**Kick-off: small collaborative robot arm**

A firm that hires out automation by the week wants a six-axis collaborative robot arm for small factories: 5 kg payload, 900 mm working radius. Its arms move from customer to customer, get knocked in vans and on benches, and are repaired in the firm's own workshop. Plan for 600 arms a year.

What they need:

- One fitter lifts the arm onto its plinth, so it may weigh 25 kg at most.
- Every joint reaches 180°/s. The base and the tool end turn a full turn each way from the middle. Nothing outside the arm may snag.
- Work runs over two shifts. Most cycles stay within 600 mm of the shoulder; full stretch with full load fills only part of a cycle.
- The tool returns to within ±0.05 mm.
- It works beside people without a fence, to ISO 10218-1, and stops on a 100 N push at the tool. If power fails, every joint holds its load. A trapped person can be freed with the mains off.
- IP54, in halls up to 40 °C.
- The workshop can change a joint's electronics or brake within half a day, with hand tools.

What it must fit:

- The hirer's plinths: four M8 bolts on a 140 mm circle, with two 6 mm dowels on the same circle.
- Tools to ISO 9409-1-50-4-M6, with an eight-pole M8 socket that gives 24 V at 0.7 A or more.
- Our present cabinet: 48 V for the motors, 500 W rated; a separate 48 V auxiliary line with battery backup; an enable line; and CAN.

We have our own machining, sheet-metal, welding, painting and electronics shops. Regular suppliers cover forgings, castings of every kind, extrusions, plastics, rubber, printed parts and drive components.

---

**What full stretch asks of the shoulder**

The worst static case is the arm held out level with 5 kg. The distances are 410 mm from shoulder to elbow, 384 mm to the first wrist axis and 106.5 mm to the last, so the last axis lies 900.5 mm out. With estimated link masses, the shoulder (J2) holds (8.4 × 0.205 + 3.7 × 0.66 + 2 × 0.794 + 2 × 0.9 + 0.7 × 0.9 + 5 × 0.9) × 9.81 ≈ 124 N m. Turning the wrist so that the tool face lies farthest out adds about 2 N m. The elbow (J3) holds about 55 N m. At J4 the tool face can stand √(106.5² + 95.5²) = 143 mm off the axis, which gives about 10 N m with the wrist's own weight.

So the shoulder needs about 126 N m, the elbow less than half of that and the wrist about a tenth. The base lifts nothing, but it has to swing the same stretched arm.

**Two joint sizes, three of each**

One size throughout would be simplest to stock. But a large joint weighs about 2.6 kg more than a small one. Three in the wrist would take the arm past 30 kg and add about 2.6 × (0.794 + 0.794 + 0.9) × 9.81 = 63 N m at the shoulder. Six separate sizes would cut the volume of each piece to 600 a year. Two sizes give 1,800 of each and let the workshop keep two sets of spares.

The joints are offset, each standing beside the next. The upper arm stands 141.5 mm beside the base axis and the forearm steps back 127.5 mm, so the forearm runs 14 mm from the base axis.

**Gear and motor**

A planetary gear with 3 arcminutes of play would let the tool wander 0.8 mm at 900 mm, against the ±0.05 mm asked. A strain wave gear has practically no play, and its crossed roller bearing carries the link. With the 200-tooth flexspline held and the 202-tooth ring driving the link, the ratio is 101.

- Large joint: size 25 gear and a 2.1 N m frameless motor. 2.1 × 101 × 0.69 = 146 N m, rated at 140, with a 200 N m peak. At the shoulder, 74 N m remain for acceleration.
- Small joint: size 17 gear, 24 N m rated and 54 N m peak, with a 0.5 N m motor. It would not hold the elbow's 55 N m, so the elbow gets a large joint.

180°/s is 30 rpm at the link and 3,030 rpm at the motor. The large motor is rated at 3,100 rpm and the small one at 4,000.

Spring-closed brakes sit on the motor shafts. The large one holds 2.5 × 101 = 252 N m at the link, twice the worst load. Magnetic encoders read both motor and output. One count of 20 bits is 2π × 900 / 2²⁰ = 0.005 mm at the tool. The two encoders and the motor current together sense contact.

**A harness that turns with the joints**

An outside cable would snag and would wrap round a joint that turns fully. Slip rings would add wearing contacts in every joint. Instead a tube runs through each hollow motor shaft, with a 17 mm bore in the large joints and 12.5 mm in the small. The power plug measures 10.2 × 5.2 mm, 11.4 mm across its corners, so it still passes the small bore.

The harness has seven sections, from the base socket by way of the six drive boards to the tool's board, each held only at its ends. Its six cores lie loose in a 5 mm sleeve so that they can twist. The two thick cores carry 500 / 48 = 10.4 A; the four thin ones carry auxiliary supply, enable and CAN. There are no hard stops: each board stores its turn count, and the brake is shut whenever the board has no supply.

**Links and housings**

The housings, upper arm, elbow and forearm are cast A356. The housings are gravity die cast, because 1,800 of each size pay for a die. Pressure die casting loses here: the side port is wider behind its socket than at its face, which a steel slide can't leave, so it needs a sand core. The three links, at 600 each, are sand cast.

Stiffness and castability set the walls, not strength. The forearm's waist is 70 mm across with a 3.5 mm wall, a section modulus of about 11,600 mm³. Even the elbow drive's 200 N m peak gives only 17 MPa there.

Links meet in H7 sockets, 110 mm with twelve radial M4 screws or 80 mm with eight M3. At 200 N m of torsion each M4 takes 200 / 0.055 / 12 = 303 N. The seam between elbow and forearm works hardest: the elbow's 200 N m peak bends it and puts up to 2 × 200 / (8 × 0.04) = 1.25 kN on one M3, so this seam is to be load tested. Radial screws leave the bore free and can be reached from outside. A stretched EPDM band covers them.

The foot and tool flange carry precise faces at low volume, so both are turned and milled from 6061-T6 and anodised. The foot's bolts, in pairs 99 mm apart, see about 200 / (2 × 0.099) = 1 kN each at the shoulder's peak.

**Getting heat out of the large drive boards**

A round drive board sits under each cap. Holding 126 N m takes about 13 A. At 15 A the large bridge gives off an estimated 6.7 W in a closed housing. An angle sawn from 6063 extrusion takes this from a thermal pad under the board to the housing's seat ring, past the motor and brake. The small bridge needs only about 4 A at the gear's rating and has no heat sink.

**Freeing a trapped person**

With the mains off, the auxiliary battery can open each joint's brake at the press of a button. A button on the board alone would lie behind three screws. So in each large joint a yellow rubber button in the cap's crown reaches down to a switch on the board. Its face lies 2 mm deep in a 13 mm well, where a fingertip reaches it but a flat hand or a bench top doesn't, and it is dead while the enable line is on. The small joints' buttons are to sit on their boards, under the screwed caps; they aren't in the model yet.

An open brake alone would let the stretched arm fall. The same press therefore first closes the bridge's three lower switches, which short the motor's winding and make the motor drag. The large motor gives 2.1 / 15.5 = 0.135 N m/A. At 3,100 rpm it sets 0.135 × 325 = 44 V against the 48 V, so its winding has at most about (48 − 44) / 15.5 = 0.26 Ω. Shorted, it drags with 0.135² / 0.26 = 0.07 N m for each rad/s. The shoulder's 126 / 101 = 1.25 N m then turns it at about 18 rad/s, and the arm sinks at about 10°/s, or 0.16 m/s at the tool. By the same sum J4 sinks at about 12°/s.

**Keeping grease in and dust out**

Each joint has a lip seal at the output, and two more keep grease from the motor and the hollow shaft. O-rings close both sides of the gear. A moulded gasket lies under the ABS cap, and in a large joint the release button, of EPDM, plugs its own hole in the crown. Both panel sockets are rated IP67. The gap between turning links is 1.5 mm, and the band's lip narrows it to about 0.5 mm, too little for a finger.

**Build and repair**

Motor and gear are built as one module, which enters at the housing's mouth. Brake, encoders, carrier and board go in from the back. The joints are then stacked from the foot up; at each seam the harness is fed through, the radial screws go in and the band is stretched over them. Caps go on last, and the release buttons are pushed into the large ones from outside.

For repair, a fitter pries out the cap ring and removes three screws. The encoder rings sit on set screws, so the brake comes out from the back.

**Check against the brief**

- Payload and radius: met, 5 kg at 900.5 mm, with 126 N m against 140 rated when the load's centre lies at the tool face. The gear's life rating is only 87 N m, so full stretch must stay part of the cycle. At 600 mm the load is about 80 to 89 N m, depending on how the elbow is bent. That lies right at this rating, so life over two shifts has to be worked out from the cycle's torques, then tested. The stretched arm also tilts the base's roller bearing, which is to be checked against its moment rating.
- Speed: met at the wrist, 4,000 rpm against 3,030. Not shown for the large motors, which have only 2% in hand. Under full load the shoulder's takes 0.135 × 317 + 13.4 × 0.26 = 46.3 V, so the drop in cables and bridge must stay under 1.7 V, or the winding must change. To be worked out, then tested.
- Power: to be tested. A full-speed lift at full stretch draws at least 126 × 3.14 / 0.69 = 573 W for a moment, so 500 W can only hold as an average over the cycle. The controller must keep it there by slowing the arm whenever the average would pass 500 W, which then costs cycle time; whether the cabinet bears the peaks belongs to the test.
- Mass: not shown yet, 22.5 kg by design against 25 allowed; the link estimates add up to 23.3 kg. The masses must be worked out from the model, and the arm weighed.
- Full turns at base and tool: met in travel, 360° each way; the harness's life decides the rest. The elbow can't pass through the fold, because the wrist meets the upper arm first. The controller therefore stops it 140° either side of straight. There the first wrist axis lies 384 × sin 40° = 247 mm from the upper arm's axis. The wrist reaches 172 mm and the shoulder's housing 63 mm, so 12 mm remain in any pose of the bare wrist. That can crush a hand, so the controller must stop earlier or limit the force there. The controller must also keep the tool and its load off the arm.
- Nothing to snag: met for the arm's own cables, which all run inside. The cabinet's cable and the tool's lead plug in at its two ends.
- ±0.05 mm, 100 N contact stop, ISO 10218-1, IP54, 40 °C and knocks in transit: to be tested. Two things have to be worked out first: the temperature of the shoulder, whose winding gives off up to 0.26 × 13.4² = 47 W at full stretch, and a second channel for the contact stop. ISO 10218-1 wants that to survive a single fault, but each board reads both encoders through one controller.
- Holding without power: met by all six brakes, with 252 N m against 126 in the large joints and 0.5 × 101 = 50 N m against about 10 in the small.
- Freeing a person: missed at the wrist. Base, shoulder and elbow can be freed without tools, with the auxiliary battery and the buttons in their caps. But a hand caught between tool and forearm can need a wrist joint, and there the cap must come off first. A wrist button within reach, which the shoulder's housing can't strike when the arm folds, has still to be worked out; the model doesn't have it. The arm still sinks while a brake is open, at about 0.16 m/s at full stretch, so someone must hold it wherever it would sink onto the person. To be tested, together with the push that moves the arm against its shorted motors.
- Half-day repair: to be tested. Some harness plugs hang under the board and are reached through the side port, so a board change can mean opening a seam.
- Plinth and tool face: met, with four M8 and two 6 mm dowels on 140 mm, and four M6 on 50 mm. The tool socket gives 24 V at 0.8 A, against 0.7. The cabinet's lines match, but whether it has the contactors, chopper and key switch that the wiring needs has still to be checked with our own electronics shop.
- Volume: the castings suit 600 arms a year; the machining hours for 3,600 joints have still to be added up.

The main wear part is the harness. A full turn over about 200 mm is 1,800° a metre, far more than jacketed cable is sold for. Loose cores should bear it, but their life is to be tested, and the sections are made to be replaced.

design.py (build123d, millimetres) builds the pieces and their assembly, and ends with product, the parts list, where each made piece names the folder of its shop programs. Part 1 of 3:

FILE: design.py
"""Six-axis collaborative arm: 5 kg payload, 900 mm working radius, three large and three small hollow joints."""

import functools
import math

from build123d import *


# ---------------------------------------------------------------- the arm
UPPER_ARM = 410  # J2 to J3
FOREARM = 384  # J3 to J4
POSE = (0, 8, 101, 92, 82, 0)  # J1 to J6, from the arm standing straight up
TRAVEL = 360  # each way, on every axis; there are no hard stops, and the controller stops the elbow 140 degrees either side of straight, before the folded arm meets itself
SPEED = 180  # degrees a second
PAYLOAD = 5  # kg
RATIO = 101  # 200 teeth held, 202 teeth driven

GAP = 1.5  # between a housing and the link that it turns against
LEAD = 0.5  # lead-in chamfer of bores and spigots
SLIP = 0.02  # off the radius of a pilot
EASY = 0.05  # off the radius of a spigot that enters a milled bore or is set true when fitted
BOND = 0.025  # glue line under stator and rotor
PRESS = 0.025  # on the radius of a pressed piece
PIN_FIT = 0.02  # a pressed m6 pin's hole is reamed this much under size
JOURNAL = 0.005  # on the radius of a bearing's seat: tight (k5, N6), or sliding (g5, H6) under the tail bearing and round the front one
PILOT = 0.01  # on the radius of the bearing plate's two spigots: play in the gear's boss, and a light press (H7/n6) in the motor casing
RELIEF = 0.5  # between faces that must not touch
STOCK = 1.5  # machining stock on castings
CREASE = 3  # blend between a housing's barrel and its port
CLEAR = {2: 2.4, 2.5: 2.9, 3: 3.4, 4: 4.5, 8: 8.5}  # clearance holes
PITCH = {2: 0.4, 2.5: 0.45, 3: 0.5, 4: 0.7, 6: 1}
CAP_HEAD = {2: (3.8, 1.5), 3: (5.5, 2.5), 4: (7, 3)}  # ISO 4762: head, key
SUNK_HEAD = {2: (4.48, 1.3), 2.5: (5.6, 1.5), 3: (6.72, 2), 4: (8.96, 2.5)}  # ISO 10642: head, key
BUTTON_HEAD = (5.7, 1.65, 2)  # ISO 7380 M3: head, its height, key
SUNK = 0.2  # countersunk heads lie this far under the face

# ---------------------------------------------------------------- caps
CAP_WALL = 2.5
CAP_DRAFT = 1
CAP_TILT = 6  # the crown rises toward the port
CAP_SLOPE = 15  # of the crown, from the ring outward
CAP_EDGE = 4
RING_T = 1  # the ring covers the cap's screws
RING_FLARE = 10  # of the ring's flanks
BOSS_R, BOSS_WELL_R, BOSS_FLOOR = 4.8, 3.1, 2.8  # screw bosses of the cap
PEG_L, PEG_BEAD_R, PEG_BORE_R = 3.5, 3.4, 2  # the ring's three hollow pegs, whose beads grip in the screws' wells
PRY_R, PRY_DEEP, PRY_ANGLE = 6, 1.7, 168  # a dimple beside a peg lets a nail under the ring's edge
RELEASE_AT, RELEASE_ANGLE = 19, 270  # the release button of a large joint's brake stands in the crown, over its switch on the drive board
RELEASE_RIM, RELEASE_R, RELEASE_LIP = 9.5, 8, 1  # its rim lies flush in a step of the hole: radii of rim and neck, thickness of the rim
RELEASE_WELL, RELEASE_DEEP, RELEASE_SKIN = 6.5, 2, 0.8  # a fingertip reaches the sunken skin, a flat hand doesn't
RELEASE_STEM = (2, 4.3)  # radius, and depth of the tip under the crown, 0.4 short of the switch
RELEASE_SWITCH = 7  # height of the switch
GASKET, GASKET_FREE, GASKET_BEAD = 1.5, 2, (1.5, 0.7)  # fitted thickness; free height of the bead, and its edges inside the cap's skin
GASKET_LIPS, GASKET_WALL = (2.5, 1.5), 1.4  # in the housing and in the cap
BAND_LIP = 1  # a seam band's lip closes the seam and the pin's slot

# ---------------------------------------------------------------- inside every joint; angles are from the port
POST_ANGLES = (60, 180, 300)
POST_PAD = 10  # spot face under a post
GEAR_ANGLES, OUTPUT_ANGLES = ([(n + 0.5) * 360 / count for n in range(count)] for count in (12, 16))  # the gear's two screw circles
MODULE_ANGLES = (0, 90, 180, 270)  # screws that tie motor and gear together until the gear's screws are in
RETAINER_T, RETAINER_SCREW, RETAINER_DEEP, RETAINER_ANGLES = 2, (2, 6), 5, (45, 135, 225, 315)  # ring that shuts the front bearing in
SET_SCREW, SET_ANGLES = (2, 3), (135, 225)  # hold the encoder rings; the angles are the motor ring's
BRAKE_ANGLES = (30, 150, 270)
BOARD_ANGLES = (90, 210, 330)
READER_ANGLES = (60, 180)
THERMISTOR_ANGLE, MOTOR_ANGLE, BRAKE_ANGLE, ENCODER_ANGLE = 103, 120, 215, 245  # where the leads leave
STANDOFF, STUD, HEX = 6, 6, 5.5  # M3 standoffs under the boards
BLIND = 7.5  # depth of blind M3 threads
BOARD_T, BOARD_HOLE, NOTCH_R = 1.6, 3.2, 6
SEAL_W, LIP, WASHER = 4, 1.5, 1  # width of the lip seals, of bearing shoulders, of the fitted wave washer
THIN_W = 4  # width of the rear and tail bearings
GROOVE_W, GROOVE_DEEP, CORD = 1.5, 0.8, 1  # face O-rings on both sides of the gear and in the foot
NOSE_L = 14  # over this length the shaft's bore is narrower, to leave a wall round the cam's screws
SPIGOT_L = 1.2  # of the bearing plate, in the flexspline's boss
SNAP_PLAY = 0.1  # of the snap ring in its groove
TAIL_FLOAT = 0.8  # the cable tube slides in the tail bearing, so that only the crossed rollers locate the output
CLAMP_T = 2  # rotor clamp ring
WELL_D, WELL_DEEP = 6, 3.5  # counterbores of the brake's screws
LEAD_NOTCH, LEAD_NOTCH_R, LEAD_PITCH = 14, 3, 3.5  # way out for the motor's leads
READER_T, READER_SLOT, SENSOR_H, AIR_GAP = 1.5, 6, 2, 0.5  # a gauge on the brake's face sets the rings to this gap

# ---------------------------------------------------------------- sockets with their plugs in them: wide, thick, long, and for a lying one how far its back is behind its pins
BUS_PLUG, PORT_PLUG = (10.2, 5.2, 20.5, 1), (10.2, 5.2, 17)  # XT30, lying and upright
CONTROL_PLUG, PORT_CONTROL_PLUG = (9.9, 4.8, 9.6, 1.35), (9.9, 4.5, 8)  # JST PH, lying and upright
ENCODER_PLUG, IO_PLUG = (10.8, 4.2, 7, 0), (13.3, 4.2, 7, 0)  # JST GH
MOTOR_PLUG, BRAKE_PLUG, THERMISTOR_PLUG = (11.5, 5.6, 14), (6, 4.5, 8), (4.5, 3.5, 6)  # MR30, JST PH, JST ZH
BUS_PITCH, BUS_POLE, PORT_POLE, MOTOR_POLE = 5, 1.9, 1.8, 1.9  # the power pins' spacing, and their holes

# ---------------------------------------------------------------- harness
HARNESS, BEND = 5, 15  # six cores, loose in one braided sleeve so that they can twist; the radius of its bends
PAIR, PAIR_BEND, QUAD, QUAD_BEND = 2, 6, 1.1, 4  # out of the sleeve the two thick and the four thin cores lie flat: thickness and bend of each tail
SWAY = 1  # the harness is loose in its bush, and lies this far off the axis there
TIE_W, TIE_T, TIE_HEAD = 2.5, 1, (4.7, 3.6, 5)  # cable tie
CUFF = 2.5  # each end of the sleeve has a heat-shrunk cuff, which stands this far past the middle of its tie
BOARD_IN = 12  # radius of the drive boards' centre hole
GROMMET_BORE, GROMMET_LIP, SADDLE = 8.5, 1.2, 1.5  # the grommet in that hole: bore radius, lower lip, height of its crest and tongue over the board
TIE_R = BEND + 3  # the tie on the board
SLEEVE_END, TAIL = TIE_R + CUFF, 7  # where the sleeve ends on the board, and the length of a straight tail
PAIR_TURN, PAIR_SWEEP = 150, 7  # the thick pair curls this far, on this radius, to its socket on the drive board
POST_TIE_AT = (HEX + HARNESS) / 2  # from the first cap post's axis to the harness that is tied to it

# ---------------------------------------------------------------- heat sink of the large joints: x points outward
SINK_ANGLE = 150
SINK_IN, SINK_OUT, SINK_HALF = 47, 56, 13  # the leg that stands on the housing's seat ring: its two faces, and half its width
SHELF_IN, SHELF_T, GUSSET = 21.5, 4, 6  # the shelf under the bridge
WING_OUT, WING = 33, 15  # the shelf runs on behind the motor's socket
SINK_SCREW, SINK_GRIP, SINK_PITCH = 35, 28, 13  # two M3 screws: length, metal under their heads, spacing
SINK_BOSS_AT, SINK_BOSS_R = 48, 3.5  # the board is screwed down on this boss, which sets the pad's squeeze
SINK_SEAT = 34  # width of the leg's spot face
PAD_FREE, PAD_T, PAD_OUT = 1.5, 1.2, 43  # thermal pad: thickness free and fitted, and its outer edge


class Joint:
    """Each pair gives the large joint's size, then the small one's. z runs from the housing's mouth to the cap, x through the port."""

    def __init__(s, k):
        s.name = ("Large", "Small")[k]
        # Housing and cap
        s.barrel_r = (63, 47)[k]
        s.port_r = (61, 45)[k]
        s.cross = (64, 48)[k]  # mouth to the port's axis
        s.reach = (76, 57)[k]  # barrel's axis to the port's face
        s.rim = ((79, 93, 129), (58, 72, 103))[k]  # the rim's arc: opposite the port, at the axis, over the port
        s.top = (133, 112)[k]  # middle of the cap's crown
        s.ring_in, s.ring_out = ((48, 57), (32.5, 41))[k]
        s.wall = 3.5
        s.back_r = s.barrel_r - s.wall
        s.front_r = (57.5, 42.3)[k]  # room round the gear
        # Socket and spigot, by which every link is fixed to the next
        s.band_w, s.band_t = ((12, 1.5), (9, 1.2))[k]
        s.band_r = s.port_r - s.band_t
        s.band_stretch = (0.9, 0.7)[k]  # a seam band's bore is moulded this much under its seat's radius, so that it stays tight when hot
        s.socket_r = (55, 40)[k]  # H7
        s.spigot_in = (49, 35)[k]
        s.screw, s.screws = ((4, 12), (3, 8))[k]  # thread of the main screws, and count of the radial ones
        s.link_screw = (10, 8)[k]  # length of the radial screws and the pin
        s.slot_deep = s.band_w / 2 + s.screw / 2 + 0.5
        s.angles = [(n + 0.5) * 360 / s.screws for n in range(s.screws)]
        # Strain wave gear of hat type with its crossed roller bearing
        s.gear = (25, 17)[k]  # frame size
        s.gear_r, s.gear_bolt_r = ((55, 51), (40, 37))[k]
        s.spline_r, s.spline_bolt_r = ((42.5, 38.5), (30, 27))[k]
        s.teeth_r, s.race_r, s.roller = ((31.6, 43.5, 2.8), (21.8, 31.1, 2.2))[k]
        s.boss_r = s.race_r + 1.5  # bore of the flexspline's boss, H7
        s.plate_ring_r = (46, 33.5)[k]  # O-ring under that boss, inside its screws
        s.cam_r = (22.5, 15)[k]
        s.cam_seal = ((20, 23.5), (14, 17.5))[k]  # the cam's hub, and the seat of its seal in the output flange
        s.spline_z, s.bearing_z, s.brim_z = ((4, 14, 34), (3, 12, 28))[k]
        s.plate_z, s.casing_z, s.seat_z = ((37, 41, 45), (30.5, 34, 37))[k]
        s.post_z = (55, 45)[k]  # back of the housing's seat ring
        s.gear_screw, s.output_screw = ((40, 25), (30, 20))[k]  # lengths
        s.module_screw, s.module_screw_l, s.module_bolt_r = ((2.5, 16, 50.5), (2, 14, 36.8))[k]
        s.cam_screw, s.cam_screw_l, s.cam_screws, s.cam_bolt_r = ((3, 10, 6, 14.3), (2, 8, 4, 10.5))[k]
        s.nose_z = s.bearing_z - 2
        s.cam_z = s.nose_z - (3.5, 3)[k]  # under the heads of the cam's screws
        # Output flange and cable tube
        s.web_z, s.collar_z, s.seal_z = -2, 1.5, 2
        s.seal_r = (59, 43.5)[k]
        s.seam_r = s.seal_r - 0.8  # the shoulder that seats on a socket's face
        s.o_ring_r = (34.5, 23.5)[k]
        s.pocket_r, s.pocket_z = (13.5, 11)[k], s.spline_z + RELIEF - SEAL_W  # inner wall and floor of the pocket for the cam's seal
        s.tube_r, s.tube_in, s.tail_r = ((10.5, 8.5, 10), (8, 6.25, 7.5))[k]
        # Frameless motor, shaft and casing
        s.stator_r, s.stack, s.overhang, s.bare = ((42.5, 20, 5.5, 2.2), (30, 10, 4.5, 1.8))[k]
        s.air_r, s.rotor_r = ((31.5, 25.5), (21.5, 16.5))[k]
        s.wire = (2, 1.6)[k]
        s.casing_r = (46, 33)[k]
        s.ring_r = s.casing_r + 0.5  # bore of the housing's seat ring
        s.stack_z = s.casing_z + 1.5 + s.overhang
        s.stack_end = s.stack_z + s.stack
        s.winding_r = s.stator_r - s.bare
        s.wall_z = s.stack_end + s.overhang + 1
        s.brake_z = s.wall_z + THIN_W + WASHER + LIP
        s.notch_x = s.winding_r - 1
        s.front_bearing = ((17.5, 22, 5), (12.5, 16, 4))[k]  # 6707, 6705: inner radius, outer radius, width
        s.rear_bearing = ((15, 18.5, THIN_W), (12.5, 16, THIN_W))[k]  # 6706, 6705
        s.tail_bearing = (s.tail_r, (13.5, 10.5)[k], THIN_W)  # 6704, 6702
        s.front_z = s.casing_z - s.front_bearing[2]
        s.snap_r, s.snap_w, s.snap_t = ((17, 2.3, 1.5), (12.15, 1.75, 1.2))[k]  # snap ring SW 35, SW 25: its groove, width and thickness
        s.retainer_bolt_r = s.front_bearing[1] + 2.2
        s.hub_z = s.front_z - 2.5 - SEAL_W
        s.shaft_in, s.nose_in = (11.25, 8.5)[k], s.tube_r + 0.2
        s.disc_r, s.flat, s.track_seat = ((14.5, 13.5, 13), (12, 11, 10.5))[k]  # seats of brake disc and encoder ring
        s.relief = ((5, 12, 21.8), None)[k]  # lightening holes in the rotor's hub: size, count, radius
        # Brake, encoders and drive board
        s.brake_r, s.brake_l, s.brake_bolt_r, s.brake_screw = ((39, 17, 35, 35), (29, 13, 25.3, 30))[k]
        s.lining_r, s.brake_in = ((31, 19), (21.5, 15))[k]
        s.carrier_z = s.brake_z + s.brake_l
        s.track_z = s.carrier_z + 6  # the plane of both encoder tracks
        s.floor_z = s.track_z + AIR_GAP + SENSOR_H + READER_T
        s.back_z = s.floor_z + THIN_W + LIP
        s.carrier_in = s.brake_bolt_r - 4
        s.track_r, s.reader_bolt_r = ((23, 27), (19, 18.3))[k]
        s.set_angles = ((180, 270), (90, 180))[k]  # of the output ring's set screws
        s.board_z = s.back_z + STANDOFF
        s.board_r, s.plug_r = ((52, 46), (40, 35.3))[k]
        s.port_angle, s.port_control_angle = ((46, 31), (41, 22))[k]  # of the harness's two sockets under the board
        s.post_tie_z = (86, 66)[k]
        s.post_r, s.post = ((52.5, 60), (37, 50))[k]  # the cap's posts
        s.rated, s.peak = ((140, 200), (24, 54))[k]  # N m at the output, with 69% through gear and seals


LARGE, SMALL = Joint(0), Joint(1)

# ---------------------------------------------------------------- foot
FOOT_H, FOOT_R, FOOT_RIM, FOOT_CONE = 72, 78, 13, 45
FOOT_BORE = 53.5
ANCHOR_R, ANCHOR, ANCHOR_ANGLES = 70, 8, (45, 135, 225, 315)  # four M8 bolts
SCALLOP_R, SCALLOP_AT, SCALLOP_Z = 30, 92, 13
DOWEL, DOWEL_DEEP, DOWEL_ANGLES = 6, 8, (0, 180)  # H7
COVER_R, COVER_T, COVER_Z, COVER_BOLT_R, COVER_SEAL_R = 63, 2, 5.5, 59.5, 55.5
COVER_ANGLES = (22.5, 112.5, 202.5, 292.5)
INLET_Z, INLET_WALL, INLET_PAD, INLET_CUTTER = 30, 5, 30, 12  # seat of the socket for the cabinet's cable, at the back
INLET_THREAD, INLET_HEX, INLET_L, INLET_TAIL, INLET_NUT = (16, 1.5), 19, 20, 14, (19, 2.8)  # that socket; its nut across flats and thick

# ---------------------------------------------------------------- upper arm, elbow, forearm
UPPER_TUBE = UPPER_ARM - 2 * LARGE.reach
UPPER_WAIST = ((0.12, 58), (0.3, 50), (0.5, 44), (0.7, 50), (0.88, 58))  # share of the length, radius
ELBOW_REACH, ELBOW_RISE = 116, 62
ELBOW_HOOPS = (((61, 15), (-61, 90), 60), ((68, 14), (10, 117), 53))  # control hoops of the bend: inner point, outer point, half width
ELBOW_WALLS = (5.5, 3.2, 3.2, 4.5)  # at the four hoops
FORE_TUBE = FOREARM - ELBOW_REACH - SMALL.reach
FORE_WAIST = ((0.12, 43.5), (0.3, 38.5), (0.5, 35), (0.7, 39), (0.88, 44))
LINK_WALL = 3.5

# ---------------------------------------------------------------- tool flange, face to ISO 9409-1-50-4-M6
TOOL_L, TOOL_BODY, TOOL_NOSE_R = 46, 32, 39
TOOL_PILOT_R, TOOL_PILOT = 31.5, 6.5  # 63 h8
TOOL_RECESS_R, TOOL_RECESS = 15.75, 6  # 31.5 H7
TOOL_BOLT_R, TOOL_THREAD, TOOL_DEEP, TOOL_ANGLES = 25, 6, 8, (45, 135, 225, 315)
TOOL_FLOOR, TOOL_BORE = 32, 38.5
TOOL_BOARD_R, TOOL_POST_R, TOOL_POST_ANGLES = 33, 21, (90, 270)
OUTLET_Z, OUTLET_WALL, OUTLET_PAD, OUTLET_CUTTER = 20, 3, 18, 10  # seat of the M8 tool socket
OUTLET_THREAD, OUTLET_HEX, OUTLET_L, OUTLET_TAIL, OUTLET_NUT = (10, 0.75), 13, 8, 7, (12, 2)  # that socket and its nut
PANEL_PLAY = 0.2  # of both sockets in their holes, and of their hexagons over the ledges that keep them from turning
TOOL_NOTCH_R, TOOL_NOTCH_AT = 8, 36  # the board passes the socket's tail
IO_AT = 6  # the tool socket's plug on the board
LOOP_ANGLE, LOOP_END = 240, 7  # the harness leaves the axis this way, and lies in a loop that runs straight under its tie

UP = (Align.CENTER, Align.CENTER, Align.MIN)
FLIP = Rot(180, 0, 0)


# ================================================================ shared sketches and features
def outline(corners):
    """The corners (r, z) of a half section; a third number chamfers that corner."""
    points = []
    for k, corner in enumerate(corners):
        here = Vector(corner[:2])
        if len(corner) == 2:
            points.append(corner)
            continue
        for other in (corners[k - 1], corners[(k + 1) % len(corners)]):
            cut = here + (Vector(other[:2]) - here).normalized() * corner[2]
            points.append((cut.X, cut.Y))
    return points


def section(corners):
    with BuildSketch(Plane.XZ) as half:
        with BuildLine():
            Polyline(outline(corners), close=True)
        make_face()
    return half.sketch


def turned(corners):
    with BuildPart() as solid:
        revolve(section(corners), Axis.Z)
    return solid.part


def ring(inner, outer, low, high):
    return [(inner, low), (outer, low), (outer, high), (inner, high)]


def circle(radius, angles, z=0):
    """Places on a bolt circle."""
    return [Rot(0, 0, angle) * Pos(radius, 0, z) for angle in angles]


def spokes(radius, angles, z):
    """Places round a cylinder, each with its z pointing outward."""
    return [place * Rot(0, 90, 0) for place in circle(radius, angles, z)]


def spaced(count):
    return [n * 360 / count for n in range(count)]


def drill_depth(d, deep):
    """The full diameter of the tap drill runs three pitches past a blind thread."""
    return deep + 3 * PITCH[d]


def tapped(d, deep):
    """A blind thread that goes down from z = 0, with its tap drill's point."""
    core, end = (d - PITCH[d]) / 2, drill_depth(d, deep)
    return turned([(0, 0), (d / 2, 0), (d / 2, -deep), (core, -deep), (core, -end), (0, -end - 0.36 * core)])


def reamed(d, deep):
    """A blind dowel hole that goes down from z = 0; its pilot is drilled one millimetre further."""
    core = d / 2 - 0.1
    return turned([(0, 0), (d / 2, 0), (d / 2, -deep), (core, -deep), (core, -deep - 1), (0, -deep - 1 - 0.36 * core)])


def countersink(d):
    return SUNK_HEAD[d][0] + 2 * SUNK


def sunk_hole(d, deep):
    mouth, bore = countersink(d) / 2, CLEAR[d] / 2
    return turned([(0, SUNK), (mouth + SUNK, SUNK), (bore, bore - mouth), (bore, -deep), (0, -deep)])


def port(reach, cross):
    """A port's face: z points out of it, x to the pin's slot."""
    return Location(Plane((reach, 0, cross), x_dir=(0, 0, 1), z_dir=(1, 0, 0)))


def socket_bore(s):
    return [(0, 0), (s.socket_r + LEAD, 0), (s.socket_r, -LEAD), (s.socket_r, -s.band_w - 1), (0, -s.band_w - 1)]


def band_seat(s):
    return [(s.band_r, 0), (s.port_r + 2 * CREASE, 0), (s.port_r + 2 * CREASE, -s.band_w), (s.band_r, -s.band_w)]


@functools.cache
def socket_holes(s):
    """The radial screws' countersinks and the pin's slot; the seam band covers them."""
    with BuildPart() as holes:
        with Locations(spokes(s.band_r, s.angles, -s.band_w / 2)):
            add(sunk_hole(s.screw, s.band_r - s.socket_r + 1))
        with Locations((s.socket_r - 1, 0, 0)):
            Box(s.port_r - s.socket_r + 1, s.screw + 2 * SLIP, s.slot_deep, align=(Align.MIN, Align.CENTER, Align.MAX))
    return holes.part


@functools.cache
def spigot_holes(s):
    """The radial threads, and the reamed hole of the pin, in a spigot that points down from z = 0."""
    with BuildPart() as holes:
        for d, angles in ((s.screw, s.angles), (s.screw - PIN_FIT, [0])):
            with Locations(spokes(s.spigot_in - 1, angles, -s.band_w / 2)):
                Cylinder(d / 2, s.socket_r - s.spigot_in + 2, align=UP)
    return holes.part


def o_ring_groove(radius):
    with BuildSketch() as groove:
        Circle(radius + GROOVE_W / 2)
        Circle(radius - GROOVE_W / 2, mode=Mode.SUBTRACT)
    return groove.sketch


def panel_seat(thread, hexagon, wall, pad, cutter, top):
    """For a socket that is put in from inside. z points out of the wall's inner face, and x up to the mouth, which is top away."""
    with BuildPart() as seat:
        with BuildSketch(Plane.YZ.offset(-hexagon / 2 - PANEL_PLAY)):
            with Locations((0, -cutter / 2)):
                SlotCenterToCenter(flat_width(hexagon), cutter)
        extrude(amount=hexagon / 2 + PANEL_PLAY + top)
        Cylinder((thread[0] + PANEL_PLAY) / 2, wall, align=UP)
        with Locations((0, 0, wall)):
            Cylinder(pad / 2, pad, align=UP)
    return seat.part


def flat_width(hexagon):
    return math.ceil(hexagon / math.cos(math.radians(30)))


# ================================================================ housings and caps
def rim_arc(s):
    return Edge.make_three_point_arc((-s.barrel_r, 0, s.rim[0]), (0, 0, s.rim[1]), (s.barrel_r, 0, s.rim[2]))


def over_rim(s, lift=0):
    """All that lies above the housing's rim, raised by lift."""
    arc = rim_arc(s)
    with BuildPart() as space:
        with Locations(arc.arc_center + (0, 0, lift)):
            Cylinder(arc.radius, 6 * s.barrel_r, rotation=(90, 0, 90))
    return space.part


def housing_skin(s, stock=0):
    with BuildPart() as skin:
        with Locations((0, 0, -3 * CREASE)):
            Cylinder(s.barrel_r, s.top + 6 * CREASE, align=UP, rotation=(0, 0, 180))
        with Locations(port(0, s.cross)):
            Cylinder(s.port_r, s.reach + stock, align=UP)
        fillet(skin.edges(Select.NEW).filter_by(GeomType.BSPLINE), CREASE)
        split(bisect_by=Plane.XY.offset(-stock))
        add(over_rim(s, stock), mode=Mode.SUBTRACT)
    return skin.part


def housing_room(s, past=1):
    """The cored room: the gear lies before the seat ring, the motor's casing inside it, the boards behind it."""
    register, ring_in, ring_end = s.gear_r - STOCK, s.ring_r - STOCK, s.post_z + 1
    land = s.reach - s.band_w - 1
    with BuildPart() as room:
        with Locations(port(0, s.cross)):
            add(turned([(0, 0), (s.port_r - s.wall, 0), (s.port_r - s.wall, land - 4), (s.socket_r, land), (s.socket_r - STOCK, land + 2),
                        (s.socket_r - STOCK, s.reach + past), (0, s.reach + past)]))
        split(bisect_by=Plane.XY.offset(s.seal_z + SEAL_W + s.wall))
        revolve(section([(0, s.brim_z - 1), (s.back_r + 1, s.brim_z - 1, 1), (s.back_r + 1, ring_end, 1), (0, ring_end)]), Axis.Z, mode=Mode.SUBTRACT)
        with BuildSketch(Plane.XZ) as barrel:
            Polygon((0, -past), (s.front_r, -past), (s.front_r, s.brim_z - 4), (register, s.brim_z + 1), (register, s.seat_z - STOCK), (ring_in, s.seat_z - STOCK),
                    (ring_in, ring_end), (s.back_r, ring_end), (s.back_r, s.rim[2] + past), (0, s.rim[2] + past), align=None)
            fillet(barrel.vertices().filter_by(lambda v: v.X > ring_in + 1 and s.seat_z - 2 < v.Y < ring_end + 1), 1.5)
        revolve(axis=Axis.Z)
    return room.part


def gear_seat(s):
    seal_end = s.seal_z + SEAL_W
    return [(0, 0), (s.seal_r + LEAD, 0), (s.seal_r, LEAD), (s.seal_r, seal_end), (s.gear_r, seal_end), (s.gear_r, s.seat_z),
            (s.ring_r, s.seat_z), (s.ring_r, s.post_z + 2), (0, s.post_z + 2)]


def ring_threads(s):
    """The M3 threads through the seat ring: for the cap's posts, and in a large joint for the heat sink."""
    sink = [Rot(0, 0, SINK_ANGLE) * place for place in sink_screws(s.seat_z)]
    return circle(s.post_r, POST_ANGLES, s.seat_z) + (sink if s is LARGE else [])


def housing(s):
    with BuildPart() as part:
        add(housing_skin(s))
        add(housing_room(s), mode=Mode.SUBTRACT)
        revolve(section(gear_seat(s)), Axis.Z, mode=Mode.SUBTRACT)
        with Locations(circle(s.gear_bolt_r, GEAR_ANGLES, s.seat_z)):
            Cylinder(s.screw / 2, s.post_z - s.seat_z + 2, align=UP, mode=Mode.SUBTRACT)
        with Locations(ring_threads(s)):
            Cylinder(1.5, s.post_z - s.seat_z, align=UP, mode=Mode.SUBTRACT)
        with BuildSketch(Plane.XY.offset(s.post_z)):
            with Locations(circle(s.post_r - POST_PAD / 2, POST_ANGLES)):
                SlotCenterToCenter(POST_PAD, POST_PAD)
            if s is LARGE:
                with Locations(circle(SINK_OUT + RELIEF - POST_PAD, [SINK_ANGLE])):
                    RectangleRounded(2 * POST_PAD, SINK_SEAT, POST_PAD / 2)
        extrude(amount=2, mode=Mode.SUBTRACT)
        with Locations(port(s.reach, s.cross)):
            add(turned(socket_bore(s)), mode=Mode.SUBTRACT)
            add(turned(band_seat(s)), mode=Mode.SUBTRACT)
            add(socket_holes(s), mode=Mode.SUBTRACT)
    return part.part


def make_large_housing():
    return housing(LARGE)


def make_small_housing():
    return housing(SMALL)


def crown(s):
    return Pos(0, 0, s.top) * Rot(0, -CAP_TILT, 0)


def crown_z(s, r):
    return -(r - s.ring_in) * math.tan(math.radians(CAP_SLOPE))


def cap_r(s, z):
    return s.barrel_r - (z - s.rim[0]) * math.tan(math.radians(CAP_DRAFT))


def dome(s, wall, ceiling, edge):
    """A drafted drum, wall inside the cap's skin, under the tilted crown with the half section ceiling."""
    low, high = s.rim[0] - 5, s.top + 15
    with BuildPart() as solid:
        revolve(section([(0, low), (cap_r(s, low) - wall, low), (cap_r(s, high) - wall, high), (0, high)]), Axis.Z)
        with Locations(crown(s)):
            add(turned([*ceiling, (ceiling[-1][0], -s.top), (0, -s.top)]), mode=Mode.INTERSECT)
        fillet([e for e in solid.edges() if e.geom_type in (GeomType.BSPLINE, GeomType.ELLIPSE) and e.length > 20], edge)
    return solid.part


def ring_section(s, proud=0, play=0):
    flare = RING_T * math.tan(math.radians(RING_FLARE))
    inner, outer = s.ring_in + play, s.ring_out - play
    return [(inner - proud * flare, proud * RING_T), (outer + proud * flare, crown_z(s, outer) + proud * RING_T),
            (outer - flare, crown_z(s, outer - flare) - RING_T), (inner + flare, crown_z(s, inner + flare) - RING_T)]


def release_place(s):
    return crown(s) * circle(RELEASE_AT, [RELEASE_ANGLE])[0]


def release_hole():
    """Stepped, and flared like the ring's groove, so that the tilted crown leaves its mould."""
    flare, end = math.tan(math.radians(RING_FLARE)), CAP_WALL + 1
    return [(0, -end), (RELEASE_R - (end - RELEASE_LIP) * flare, -end), (RELEASE_R, -RELEASE_LIP), (RELEASE_RIM - RELEASE_LIP * flare, -RELEASE_LIP),
            (RELEASE_RIM + flare, 1), (0, 1)]


def cap_skin(s):
    far = s.barrel_r + 15
    with BuildPart() as skin:
        add(dome(s, 0, [(0, 0), (s.ring_in, 0), (far, crown_z(s, far))], CAP_EDGE))
        with Locations(crown(s)):
            add(turned(ring_section(s, proud=1)), mode=Mode.SUBTRACT)
        with Locations(crown(s) * circle(s.ring_out, [PRY_ANGLE], crown_z(s, s.ring_out))[0] * Rot(0, CAP_SLOPE, 0) * Pos(0, 0, PRY_R - PRY_DEEP)):
            Sphere(PRY_R, rotation=(90, 0, 0), mode=Mode.SUBTRACT)
        if s is LARGE:
            with Locations(release_place(s)):
                add(turned(release_hole()), mode=Mode.SUBTRACT)
        well = BOSS_WELL_R + 40 * math.tan(math.radians(CAP_DRAFT / 1.5))
        with Locations(circle(s.post_r, POST_ANGLES, s.post_z + s.post + BOSS_FLOOR)):
            Cone(BOSS_WELL_R, well, 40, align=UP, mode=Mode.SUBTRACT)
    return skin.part


def cap_room(s):
    far, under = s.barrel_r + 15, CAP_WALL + RING_T - 0.3
    with BuildPart() as room:
        add(dome(s, CAP_WALL, [(0, -CAP_WALL), (s.ring_in - 5, -CAP_WALL), (s.ring_in - 1, crown_z(s, s.ring_in - 1) - under), (far, crown_z(s, far) - under)], 1))
        root = BOSS_R + 40 * math.tan(math.radians(CAP_DRAFT / 1.5))
        with Locations(circle(s.post_r, POST_ANGLES, s.post_z + s.post)):
            Cone(BOSS_R, root, 40, align=UP, mode=Mode.SUBTRACT)
            Cylinder(CLEAR[3] / 2, BOSS_FLOOR, align=UP)
    return room.part


def cap(s):
    with BuildPart() as part:
        add(cap_skin(s))
        add(cap_room(s), mode=Mode.SUBTRACT)
        add(over_rim(s, GASKET), mode=Mode.INTERSECT)
    return part.part


def make_large_cap():
    return cap(LARGE)


def make_small_cap():
    return cap(SMALL)


def peg_places(s):
    """Where the screws' wells meet the ring's underside, in the crown's frame."""
    wells = circle(s.post_r, POST_ANGLES, s.top + crown_z(s, s.post_r) - RING_T)
    return [crown(s).inverse() * Pos(0, 0, well.position.X * math.tan(math.radians(CAP_TILT))) * well for well in wells]


def cap_ring(s):
    far, tip = s.barrel_r + 15, -PEG_L
    with BuildPart() as part:
        with Locations(peg_places(s)):
            add(turned([(PEG_BORE_R - 0.1, 3), (PEG_BORE_R, tip), (BOSS_WELL_R - 0.2, tip), (PEG_BEAD_R, tip + 0.8), (BOSS_WELL_R, tip + 1.8), (BOSS_WELL_R, 3)]))
        revolve(section([(0, crown_z(s, 0) - RING_T / 2), (far, crown_z(s, far) - RING_T / 2), (far, 20), (0, 20)]), Axis.Z, mode=Mode.SUBTRACT)
        revolve(section(ring_section(s, play=0.05)), Axis.Z)
    return part.part


def make_large_cap_ring():
    return cap_ring(LARGE)


def make_small_cap_ring():
    return cap_ring(SMALL)


def make_release_button():
    """A soft cup whose floor gives way under a fingertip; z = 0 is the crown's face. A bead under the cap's wall holds it."""
    flare, squeeze, well = math.tan(math.radians(RING_FLARE)), 0.1, RELEASE_WELL
    rim, neck, skin, low = RELEASE_RIM - squeeze, RELEASE_R + squeeze, RELEASE_DEEP + RELEASE_SKIN, CAP_WALL + 1.5
    stem, tip = RELEASE_STEM
    return turned([(0, -tip), (stem, -tip), (stem, -skin), (well, -skin), (well, -low), (well + 0.8, -low), (RELEASE_R + 0.3, -CAP_WALL),
                   (neck - (CAP_WALL - RELEASE_LIP) * flare, -CAP_WALL), (neck, -RELEASE_LIP), (rim - RELEASE_LIP * flare, -RELEASE_LIP), (rim, 0),
                   (well, 0), (well, -RELEASE_DEEP), (0, -RELEASE_DEEP)])


def gasket_strip(s, inner, outer, low, high):
    """A strip of the gasket between two heights over the rim; inner and outer give its radii at a height z."""
    with BuildPart() as strip:
        revolve(section([(inner(0), 0), (outer(0), 0), (outer(s.top + 5), s.top + 5), (inner(s.top + 5), s.top + 5)]), Axis.Z)
        add(over_rim(s, low), mode=Mode.INTERSECT)
        add(over_rim(s, high), mode=Mode.SUBTRACT)
    return strip.part


def gasket(s):
    """A narrow bead seals; one lip stands in the housing and one in the cap, so that the gasket centres the cap."""
    bore, squeeze = s.back_r - 0.1, (GASKET_FREE - GASKET) / 2
    with BuildPart() as part:
        add(gasket_strip(s, lambda z: bore - GASKET_WALL, lambda z: cap_r(s, z) - 0.3, 0, GASKET))
        add(gasket_strip(s, lambda z: cap_r(s, z) - GASKET_BEAD[0], lambda z: cap_r(s, z) - GASKET_BEAD[1], -squeeze, GASKET + squeeze))
        add(gasket_strip(s, lambda z: bore - GASKET_WALL, lambda z: bore, -GASKET_LIPS[0], GASKET / 2))
        add(gasket_strip(s, lambda z: cap_r(s, z) - CAP_WALL - GASKET_WALL, lambda z: cap_r(s, z) - CAP_WALL - 0.1, GASKET / 2, GASKET + GASKET_LIPS[1]))
    return part.part


def make_large_cap_gasket():
    return gasket(LARGE)


def make_small_cap_gasket():
    return gasket(SMALL)


def band_section(s):
    hug, lip = s.band_r - s.band_stretch, s.seam_r - s.band_stretch - 0.1  # stretched over its seat, and kept there by the seat's shoulder and its own lip
    return [(hug, -s.band_w), (s.port_r, -s.band_w, 0.2), (s.port_r, BAND_LIP, 0.2), (lip, BAND_LIP), (lip, 0), (hug, 0)]


def make_large_band():
    return turned(band_section(LARGE))


def make_small_band():
    return turned(band_section(SMALL))


# ================================================================ foot, links and tool flange
def foot_section():
    s, bead = LARGE, FOOT_H - LARGE.band_w
    return [(COVER_R + 0.3, 0, LEAD), (FOOT_R, 0, 1), (FOOT_R, FOOT_RIM), (s.band_r, FOOT_CONE), (s.band_r, bead - 4), (s.port_r, bead - 2), (s.port_r, bead),
            (s.band_r, bead), (s.band_r, FOOT_H), (s.socket_r, FOOT_H, LEAD), (s.socket_r, FOOT_CONE + 3), (FOOT_BORE, FOOT_CONE), (FOOT_BORE, COVER_Z), (COVER_R + 0.3, COVER_Z)]


FOOT_PORT = Pos(0, 0, FOOT_H)
INLET = Location(Plane((0, FOOT_BORE, INLET_Z), x_dir=(0, 0, 1), z_dir=(0, 1, 0)))


def make_foot():
    with BuildPart() as part:
        revolve(section(foot_section()), Axis.Z)
        with Locations(circle(SCALLOP_AT, ANCHOR_ANGLES, SCALLOP_Z)):
            Cylinder(SCALLOP_R, FOOT_CONE - SCALLOP_Z, align=UP, mode=Mode.SUBTRACT)
        with Locations(circle(ANCHOR_R, ANCHOR_ANGLES)):
            Cylinder(CLEAR[ANCHOR] / 2, SCALLOP_Z, align=UP, mode=Mode.SUBTRACT)
        with Locations([place * FLIP for place in circle(ANCHOR_R, DOWEL_ANGLES)]):
            add(reamed(DOWEL, DOWEL_DEEP), mode=Mode.SUBTRACT)
        with Locations([place * FLIP for place in circle(COVER_BOLT_R, COVER_ANGLES, COVER_Z)]):
            add(tapped(3, BLIND), mode=Mode.SUBTRACT)
        extrude(Pos(0, 0, COVER_Z) * o_ring_groove(COVER_SEAL_R), amount=GROOVE_DEEP, mode=Mode.SUBTRACT)
        with Locations(INLET):
            add(panel_seat(INLET_THREAD, INLET_HEX, INLET_WALL, INLET_PAD, INLET_CUTTER, FOOT_H - INLET_Z), mode=Mode.SUBTRACT)
        with Locations(FOOT_PORT):
            add(socket_holes(LARGE), mode=Mode.SUBTRACT)
    return part.part


def make_foot_cover():
    with BuildPart() as part:
        with BuildSketch():
            Circle(COVER_R)
            with Locations(circle(COVER_BOLT_R, COVER_ANGLES)):
                Circle(CLEAR[3] / 2, mode=Mode.SUBTRACT)
        extrude(amount=COVER_T)
    return part.part


def tube_ends(length):
    return [Pos(), Pos(0, 0, length) * FLIP]


def spigot_section(s):
    return [(s.spigot_in, -s.band_w, LEAD), (s.socket_r - EASY, -s.band_w, LEAD), (s.socket_r - EASY, 0), (s.spigot_in, 0)]


def tube_skin(s, length, waist):
    with BuildPart() as skin:
        with BuildSketch(Plane.XZ):
            with BuildLine():
                Spline((s.port_r, 0), *[(r, share * length) for share, r in waist], (s.port_r, length))
                Polyline((s.port_r, length), (0, length), (0, 0), (s.port_r, 0))
            make_face()
        revolve(axis=Axis.Z)
    return skin.part


def tube_room(s, length, waist, past=1):
    end, inside = s.band_w + past, [(r - LINK_WALL, share * length) for share, r in waist]
    with BuildPart() as room:
        with BuildSketch(Plane.XZ):
            with BuildLine():
                Spline(inside)
                Polyline(inside[-1], (inside[-1][0] + 1, length - 13), (s.spigot_in, length - 3), (s.spigot_in, length + end), (0, length + end),
                         (0, -end), (s.spigot_in, -end), (s.spigot_in, 3), (inside[0][0] + 1, 13), inside[0])
            make_face()
        revolve(axis=Axis.Z)
    return room.part


def link_tube(s, length, waist):
    with BuildPart() as part:
        add(tube_skin(s, length, waist))
        add(tube_room(s, length, waist), mode=Mode.SUBTRACT)
        with Locations(tube_ends(length)):
            add(turned(spigot_section(s)))
            add(turned(ring(s.seam_r, s.port_r + 1, 0, BAND_LIP)), mode=Mode.SUBTRACT)
            add(spigot_holes(s), mode=Mode.SUBTRACT)
    return part.part


def make_upper_arm():
    return link_tube(LARGE, UPPER_TUBE, UPPER_WAIST)


def make_forearm():
    return link_tube(SMALL, FORE_TUBE, FORE_WAIST)


ELBOW_PORTS = ((LARGE, FLIP), (SMALL, port(ELBOW_REACH, ELBOW_RISE)))


def bend(walls=(0, 0, 0, 0)):
    """The elbow between its two ports: two free-form halves, drawn by four hoops, each a wall inside the skin."""
    start, end = LARGE.band_w + 1, ELBOW_REACH - SMALL.band_w - 1
    hoops = [((LARGE.port_r, start), (-LARGE.port_r, start), LARGE.port_r), *ELBOW_HOOPS,
             ((end, ELBOW_RISE - SMALL.port_r), (end, ELBOW_RISE + SMALL.port_r), SMALL.port_r)]
    inner_shift, outer_shift = ((-1, 0), (-1, 0.8), (-0.8, 1), (0, 1)), ((1, 0), (1, -0.7), (0.7, -1), (0, -1))
    halves = []
    for side in (1, -1):
        net = []
        for (inner, outer, half), p, q, wall in zip(hoops, inner_shift, outer_shift, walls):
            a, b = Vector(inner[0] + wall * p[0], 0, inner[1] + wall * p[1]), Vector(outer[0] + wall * q[0], 0, outer[1] + wall * q[1])
            belly = Vector(0, 2 * side * (half - wall), 0)
            net.append([a, a + belly, b + belly, b])
        halves.append(Face.make_bezier_surface(net, [[1, 1 / 3, 1 / 3, 1]] * 4))
    lids = [Face(Wire([Edge.make_circle(s.port_r - wall, Plane(place * Pos(0, 0, -s.band_w - 1)), turn, turn + 180) for turn in (0, 180)]))
            for (s, place), wall in zip(ELBOW_PORTS, (walls[0], walls[-1]))]
    return Solid(Shell(halves + lids))


def elbow_skin(stock=0):
    with BuildPart() as skin:
        add(bend())
        for s, place in ELBOW_PORTS:
            with Locations(place * Pos(0, 0, -s.band_w - 1)):
                Cylinder(s.port_r, s.band_w + 1 + stock, align=UP)
    return skin.part


def elbow_room(past=1):
    with BuildPart() as room:
        add(bend(ELBOW_WALLS))
        for (s, place), wall in zip(ELBOW_PORTS, (ELBOW_WALLS[0], ELBOW_WALLS[-1])):
            land = -s.band_w - 1
            with Locations(place):
                add(turned([(0, land), (s.port_r - wall, land), (s.socket_r - STOCK, land + 2.5), (s.socket_r - STOCK, past), (0, past)]))
    return room.part


def make_elbow():
    with BuildPart() as part:
        add(elbow_skin())
        add(elbow_room(), mode=Mode.SUBTRACT)
        for s, place in ELBOW_PORTS:
            with Locations(place):
                add(turned(socket_bore(s)), mode=Mode.SUBTRACT)
                add(turned(band_seat(s)), mode=Mode.SUBTRACT)
                add(socket_holes(s), mode=Mode.SUBTRACT)
    return part.part


def tool_section():
    s, nose = SMALL, TOOL_PILOT - TOOL_L
    return [(0, TOOL_RECESS - TOOL_L), (TOOL_RECESS_R, TOOL_RECESS - TOOL_L), (TOOL_RECESS_R, -TOOL_L, LEAD), (TOOL_PILOT_R - 0.01, -TOOL_L, LEAD), (TOOL_PILOT_R - 0.01, nose),
            (TOOL_NOSE_R, nose, 1), (TOOL_NOSE_R, -TOOL_BODY - 4), (s.port_r, -TOOL_BODY), (s.port_r, -s.band_w), (s.band_r, -s.band_w), (s.band_r, 0),
            (s.socket_r, 0, LEAD), (s.socket_r, -s.band_w - 1), (TOOL_BORE, -s.band_w - 2.5), (TOOL_BORE, -TOOL_FLOOR), (0, -TOOL_FLOOR)]


OUTLET = Location(Plane((-TOOL_BORE, 0, -OUTLET_Z), x_dir=(0, 0, 1), z_dir=(-1, 0, 0)))


def make_tool_flange():
    with BuildPart() as part:
        revolve(section(tool_section()), Axis.Z)
        add(socket_holes(SMALL), mode=Mode.SUBTRACT)
        with Locations([place * FLIP for place in circle(TOOL_BOLT_R, TOOL_ANGLES, -TOOL_L)]):
            add(tapped(TOOL_THREAD, TOOL_DEEP), mode=Mode.SUBTRACT)
        with Locations(Pos(TOOL_BOLT_R, 0, -TOOL_L) * FLIP):
            add(reamed(DOWEL, DOWEL_DEEP), mode=Mode.SUBTRACT)
        with Locations(circle(TOOL_POST_R, TOOL_POST_ANGLES, -TOOL_FLOOR)):
            add(tapped(3, BLIND), mode=Mode.SUBTRACT)
        with Locations(OUTLET):
            add(panel_seat(OUTLET_THREAD, OUTLET_HEX, OUTLET_WALL, OUTLET_PAD, OUTLET_CUTTER, OUTLET_Z), mode=Mode.SUBTRACT)
    return part.part


# ================================================================ the joint's own pieces
def flange_section(s):
    low, high, spigot = -GAP - s.band_w, s.seal_z + SEAL_W + 1.5, s.socket_r - EASY
    return [(s.tube_r, s.web_z, LEAD), (s.spigot_in, s.web_z), (s.spigot_in, low, LEAD), (spigot, low, LEAD), (spigot, -GAP), (s.seam_r, -GAP),
            (s.seam_r, s.collar_z), (s.gear_r, s.collar_z), (s.gear_r, high, 1), (s.spline_r + SLIP, high, LEAD), (s.spline_r + SLIP, s.spline_z), (s.tube_r, s.spline_z)]


def output_flange(s):
    with BuildPart() as part:
        revolve(section(flange_section(s)), Axis.Z)
        with Locations(circle(s.spline_bolt_r, OUTPUT_ANGLES, s.web_z)):
            Cylinder(CLEAR[s.screw] / 2, s.spline_z - s.web_z, align=UP, mode=Mode.SUBTRACT)
        extrude(Pos(0, 0, s.spline_z) * o_ring_groove(s.o_ring_r), amount=-GROOVE_DEEP, mode=Mode.SUBTRACT)
        seat = s.cam_seal[1]
        revolve(section([(s.pocket_r, s.pocket_z), (seat, s.pocket_z), (seat, s.spline_z - LEAD), (seat + LEAD, s.spline_z), (s.pocket_r, s.spline_z)]), Axis.Z, mode=Mode.SUBTRACT)
        with Locations((0, 0, -GAP)):
            add(spigot_holes(s), mode=Mode.SUBTRACT)
    return part.part


def make_large_output_flange():
    return output_flange(LARGE)


def make_small_output_flange():
    return output_flange(SMALL)


def cable_tube_section(s):
    head, seat, step = s.web_z - LIP, s.tube_r + PRESS, s.track_z - 2 - RELIEF
    return [(s.tube_in, head, LEAD), (s.tube_r + 2, head), (s.tube_r + 2, s.web_z), (seat, s.web_z), (seat, s.spline_z), (s.tube_r - 0.1, s.spline_z + 1),
            (s.tube_r - 0.1, step), (s.tail_r - JOURNAL, step), (s.tail_r - JOURNAL, s.back_z, 0.3), (s.tube_in, s.back_z, LEAD)]


def make_large_cable_tube():
    return turned(cable_tube_section(LARGE))


def make_small_cable_tube():
    return turned(cable_tube_section(SMALL))


def bush_section(s):
    """Keeps the harness off the tube's mouth; the harness turns and slides in it."""
    head, grip, hole = s.web_z - LIP, s.tube_in + 0.25, s.tube_in - 2
    return [(hole, head - 1.5, 1), (s.tube_r + 1, head - 1.5), (s.tube_r + 1, head), (grip, head), (grip, head + 5, LEAD), (hole + 0.8, head + 5)]


def make_large_cable_bush():
    return turned(bush_section(LARGE))


def make_small_cable_bush():
    return turned(bush_section(SMALL))


def plate_section(s):
    """Carries the front bearing and the shaft seal. Its spigot centres it in the gear; its collar centres the casing, and stops short of the stator."""
    bore, hub, spigot, collar = s.front_bearing[1], s.retainer_bolt_r + RETAINER_SCREW[0], s.boss_r - PILOT, s.stator_r + BOND + PILOT
    seat, shoulder, face, end = bore + JOURNAL, bore - 1.2, s.plate_z - SPIGOT_L, s.stack_z - RELIEF
    return [(bore, s.hub_z, LEAD), (hub, s.hub_z, LEAD), (hub, face), (spigot, face, 0.3), (spigot, s.plate_z), (s.gear_r - 0.2, s.plate_z), (s.gear_r - 0.2, s.casing_z),
            (collar, s.casing_z), (collar, end, 0.3), (s.winding_r + 0.8, end), (s.winding_r + 0.8, s.casing_z), (seat, s.casing_z, 0.3), (seat, s.front_z),
            (shoulder, s.front_z), (shoulder, s.hub_z + SEAL_W), (bore, s.hub_z + SEAL_W)]


def bearing_plate(s):
    with BuildPart() as part:
        revolve(section(plate_section(s)), Axis.Z)
        with Locations(circle(s.gear_bolt_r, GEAR_ANGLES, s.plate_z)):
            Cylinder(CLEAR[s.screw] / 2, s.casing_z - s.plate_z, align=UP, mode=Mode.SUBTRACT)
        with Locations(circle(s.module_bolt_r, MODULE_ANGLES, s.plate_z)):
            Cylinder(CLEAR[s.module_screw] / 2, s.casing_z - s.plate_z, align=UP, mode=Mode.SUBTRACT)
        with Locations(circle(s.retainer_bolt_r, RETAINER_ANGLES, s.casing_z)):
            add(tapped(RETAINER_SCREW[0], RETAINER_DEEP), mode=Mode.SUBTRACT)
        extrude(Pos(0, 0, s.plate_z) * o_ring_groove(s.plate_ring_r), amount=GROOVE_DEEP, mode=Mode.SUBTRACT)
    return part.part


def make_large_bearing_plate():
    return bearing_plate(LARGE)


def make_small_bearing_plate():
    return bearing_plate(SMALL)


def retainer_radii(s):
    return s.front_bearing[1] - 1.2, s.retainer_bolt_r + 3.5


def bearing_retainer(s):
    """With the snap ring on the shaft, it takes the cam's thrust toward the motor: 160 N at the large gear's peak, 64 N at the small one's."""
    inner, outer = retainer_radii(s)
    with BuildPart() as part:
        with BuildSketch():
            Circle(outer)
            Circle(inner, mode=Mode.SUBTRACT)
        extrude(amount=RETAINER_T)
        with Locations(circle(s.retainer_bolt_r, RETAINER_ANGLES, RETAINER_T)):
            add(sunk_hole(RETAINER_SCREW[0], RETAINER_T), mode=Mode.SUBTRACT)
    return part.part


def make_large_bearing_retainer():
    return bearing_retainer(LARGE)


def make_small_bearing_retainer():
    return bearing_retainer(SMALL)


def casing_section(s):
    bore, room, seat, back = s.stator_r + BOND, s.winding_r + 1, s.rear_bearing[1] + 0.01, s.brake_z + 1
    return [(bore, s.casing_z, LEAD), (s.gear_r - EASY, s.casing_z), (s.gear_r - EASY, s.seat_z, LEAD), (s.casing_r, s.seat_z), (s.casing_r, back, LEAD),
            (s.brake_r + SLIP, back, 0.3), (s.brake_r + SLIP, s.brake_z), (seat - 2.2, s.brake_z), (seat - 2.2, s.brake_z - LIP), (seat, s.brake_z - LIP),
            (seat, s.wall_z, 0.3), (room, s.wall_z), (room, s.stack_end), (bore, s.stack_end)]

def motor_casing(s):
    with BuildPart() as part:
        revolve(section(casing_section(s)), Axis.Z)
        with Locations(circle(s.gear_bolt_r, GEAR_ANGLES, s.casing_z)):
            Cylinder(CLEAR[s.screw] / 2, s.seat_z - s.casing_z, align=UP, mode=Mode.SUBTRACT)
        with Locations(circle(s.module_bolt_r, MODULE_ANGLES, s.seat_z)):
            add(sunk_hole(s.module_screw, s.seat_z - s.casing_z), mode=Mode.SUBTRACT)
        with Locations(circle(s.brake_bolt_r, BRAKE_ANGLES, s.wall_z)):
            Cylinder(1.5, s.brake_z - s.wall_z, align=UP, mode=Mode.SUBTRACT)
        with BuildSketch(Plane.XY.offset(s.stack_end + 1)):
            with Locations(circle(s.notch_x + LEAD_NOTCH / 2, [MOTOR_ANGLE])):
                RectangleRounded(LEAD_NOTCH, LEAD_NOTCH, LEAD_NOTCH_R)
        extrude(amount=s.brake_z - s.stack_end, mode=Mode.SUBTRACT)
    return part.part


def make_large_motor_casing():
    return motor_casing(LARGE)


def make_small_motor_casing():
    return motor_casing(SMALL)


def shaft_section(s):
    front, rear, hub = s.front_bearing[0] + JOURNAL, s.rear_bearing[0] + JOURNAL, s.rotor_r - BOND
    stop, hub_end, end = s.stack_z - 2, s.stack_end + 2 + CLAMP_T, s.track_z - 3
    step = s.nose_z + NOSE_L  # the drill's point begins here
    return [(s.nose_in, s.nose_z, 0.3), (front - SLIP, s.nose_z, LEAD), (front - SLIP, s.hub_z - 2), (front, s.hub_z - 1.5), (front, s.casing_z), (front + 1.2, s.casing_z),
            (front + 1.2, stop - 1), (s.rotor_r + 1.5, stop - 1), (s.rotor_r + 1.5, stop), (hub, stop), (hub, hub_end, 0.3), (rear + 1.1, hub_end), (rear + 1.1, s.wall_z),
            (rear, s.wall_z), (rear, s.wall_z + THIN_W + 0.5, 0.3), (s.disc_r - SLIP, s.wall_z + THIN_W + 0.5), (s.disc_r - SLIP, end - 6), (s.track_seat - SLIP, end - 6),
            (s.track_seat - SLIP, end, 0.3), (s.shaft_in, end, 0.3), (s.shaft_in, step), (s.nose_in, step - 0.36 * (s.shaft_in - s.nose_in))]


def rotor_shaft(s):
    with BuildPart() as part:
        revolve(section(shaft_section(s)), Axis.Z)
        revolve(section(ring(s.snap_r, s.front_bearing[1], s.front_z - s.snap_t - SNAP_PLAY, s.front_z)), Axis.Z, mode=Mode.SUBTRACT)
        with Locations([place * FLIP for place in circle(s.cam_bolt_r, spaced(s.cam_screws), s.nose_z)]):
            add(tapped(s.cam_screw, s.cam_screw_l - 2), mode=Mode.SUBTRACT)
        with Locations(circle(s.flat, (0, 180), s.brake_z)):  # two flats drive the brake disc
            Box(3, 2 * s.disc_r, s.brake_l, align=(Align.MIN, Align.CENTER, Align.MIN), mode=Mode.SUBTRACT)
        if s.relief:
            with Locations(circle(s.relief[2], spaced(s.relief[1]), s.casing_z)):
                Cylinder(s.relief[0] / 2, s.wall_z - s.casing_z, align=UP, mode=Mode.SUBTRACT)
    return part.part


def make_large_rotor_shaft():
    return rotor_shaft(LARGE)


def make_small_rotor_shaft():
    return rotor_shaft(SMALL)


def clamp_section(s):
    bore, low = s.rotor_r - BOND - PRESS, s.stack_end + 2
    return [(bore, low, 0.3), (s.rotor_r + 3, low), (s.rotor_r + 3, low + CLAMP_T), (bore, low + CLAMP_T)]


def make_large_clamp_ring():
    return turned(clamp_section(LARGE))


def make_small_clamp_ring():
    return turned(clamp_section(SMALL))


def carrier_section(s):
    """Stands on the brake, hides the encoders, and carries the tail bearing and the drive board."""
    seat, skirt = s.tail_bearing[1] - JOURNAL, s.carrier_z - 2
    return [(s.brake_r + SLIP, skirt, 0.3), (s.brake_r + 1.5, skirt), (s.brake_r + 1.5, s.back_z, LEAD), (seat - 1.2, s.back_z), (seat - 1.2, s.back_z - LIP),
            (seat, s.back_z - LIP), (seat, s.floor_z, 0.3), (s.carrier_in, s.floor_z), (s.carrier_in, s.carrier_z), (s.brake_r + SLIP, s.carrier_z)]


def carrier(s):
    with BuildPart() as part:
        revolve(section(carrier_section(s)), Axis.Z)
        with Locations(circle(s.brake_bolt_r, BRAKE_ANGLES, s.carrier_z)):
            Cylinder(CLEAR[3] / 2, s.back_z - s.carrier_z, align=UP, mode=Mode.SUBTRACT)
        with Locations(circle(s.brake_bolt_r, BRAKE_ANGLES, s.back_z - WELL_DEEP)):
            Cylinder(WELL_D / 2, WELL_DEEP, align=UP, mode=Mode.SUBTRACT)
        with Locations(circle(s.brake_bolt_r, BOARD_ANGLES, s.back_z)):
            add(tapped(3, BLIND), mode=Mode.SUBTRACT)
        with Locations(circle(s.reader_bolt_r, READER_ANGLES, s.floor_z)):
            Cylinder(1, s.back_z - s.floor_z, align=UP, mode=Mode.SUBTRACT)
        with Locations(circle(s.brake_bolt_r, [ENCODER_ANGLE], s.floor_z)):  # way out for the encoder's cable
            Box(14, READER_SLOT, s.floor_z - s.carrier_z + 2, align=(Align.CENTER, Align.CENTER, Align.MAX), mode=Mode.SUBTRACT)
    return part.part


def make_large_carrier():
    return carrier(LARGE)


def make_small_carrier():
    return carrier(SMALL)


def board_notches(s):
    """Centres of the notches for the cap's posts and the encoder's cable."""
    return [*circle(s.post_r, POST_ANGLES), *circle(s.board_r + 1, [ENCODER_ANGLE])]


def board_screws(s):
    """Three on the carrier's standoffs, and in a large joint one on the heat sink."""
    return circle(s.brake_bolt_r, BOARD_ANGLES) + circle(SINK_BOSS_AT, [SINK_ANGLE] if s is LARGE else [])


def tie_slots(tie):
    """Centres of the slots by which the harness is tied to a board, so that its twist ends before the plugs."""
    return [tie * Pos(0, side * (HARNESS + TIE_T) / 2) for side in (-1, 1)]


def socket_after(end, sizes):
    """The place of a lying socket whose plug takes a cable that arrives along the x of end: the middle of its pins, with x out of its mouth."""
    return end * Pos(sizes[2] - sizes[3], 0) * Rot(0, 0, 180)


def poles(socket):
    return [socket * Pos(0, side * BUS_PITCH / 2) for side in (-1, 1)]


def encoder_socket(s):
    return circle(s.board_r - 8.5 - ENCODER_PLUG[2], [ENCODER_ANGLE])[0]


BOARD_TIE, PAIR_CENTRE = Pos(TIE_R, 0), Pos(SLEEVE_END, PAIR_SWEEP + PAIR / 2)
BUS_SOCKET = socket_after(PAIR_CENTRE * Rot(0, 0, PAIR_TURN) * Pos(0, -PAIR_SWEEP), BUS_PLUG)
CONTROL_SOCKET = socket_after(Pos(SLEEVE_END + TAIL, 0), CONTROL_PLUG)
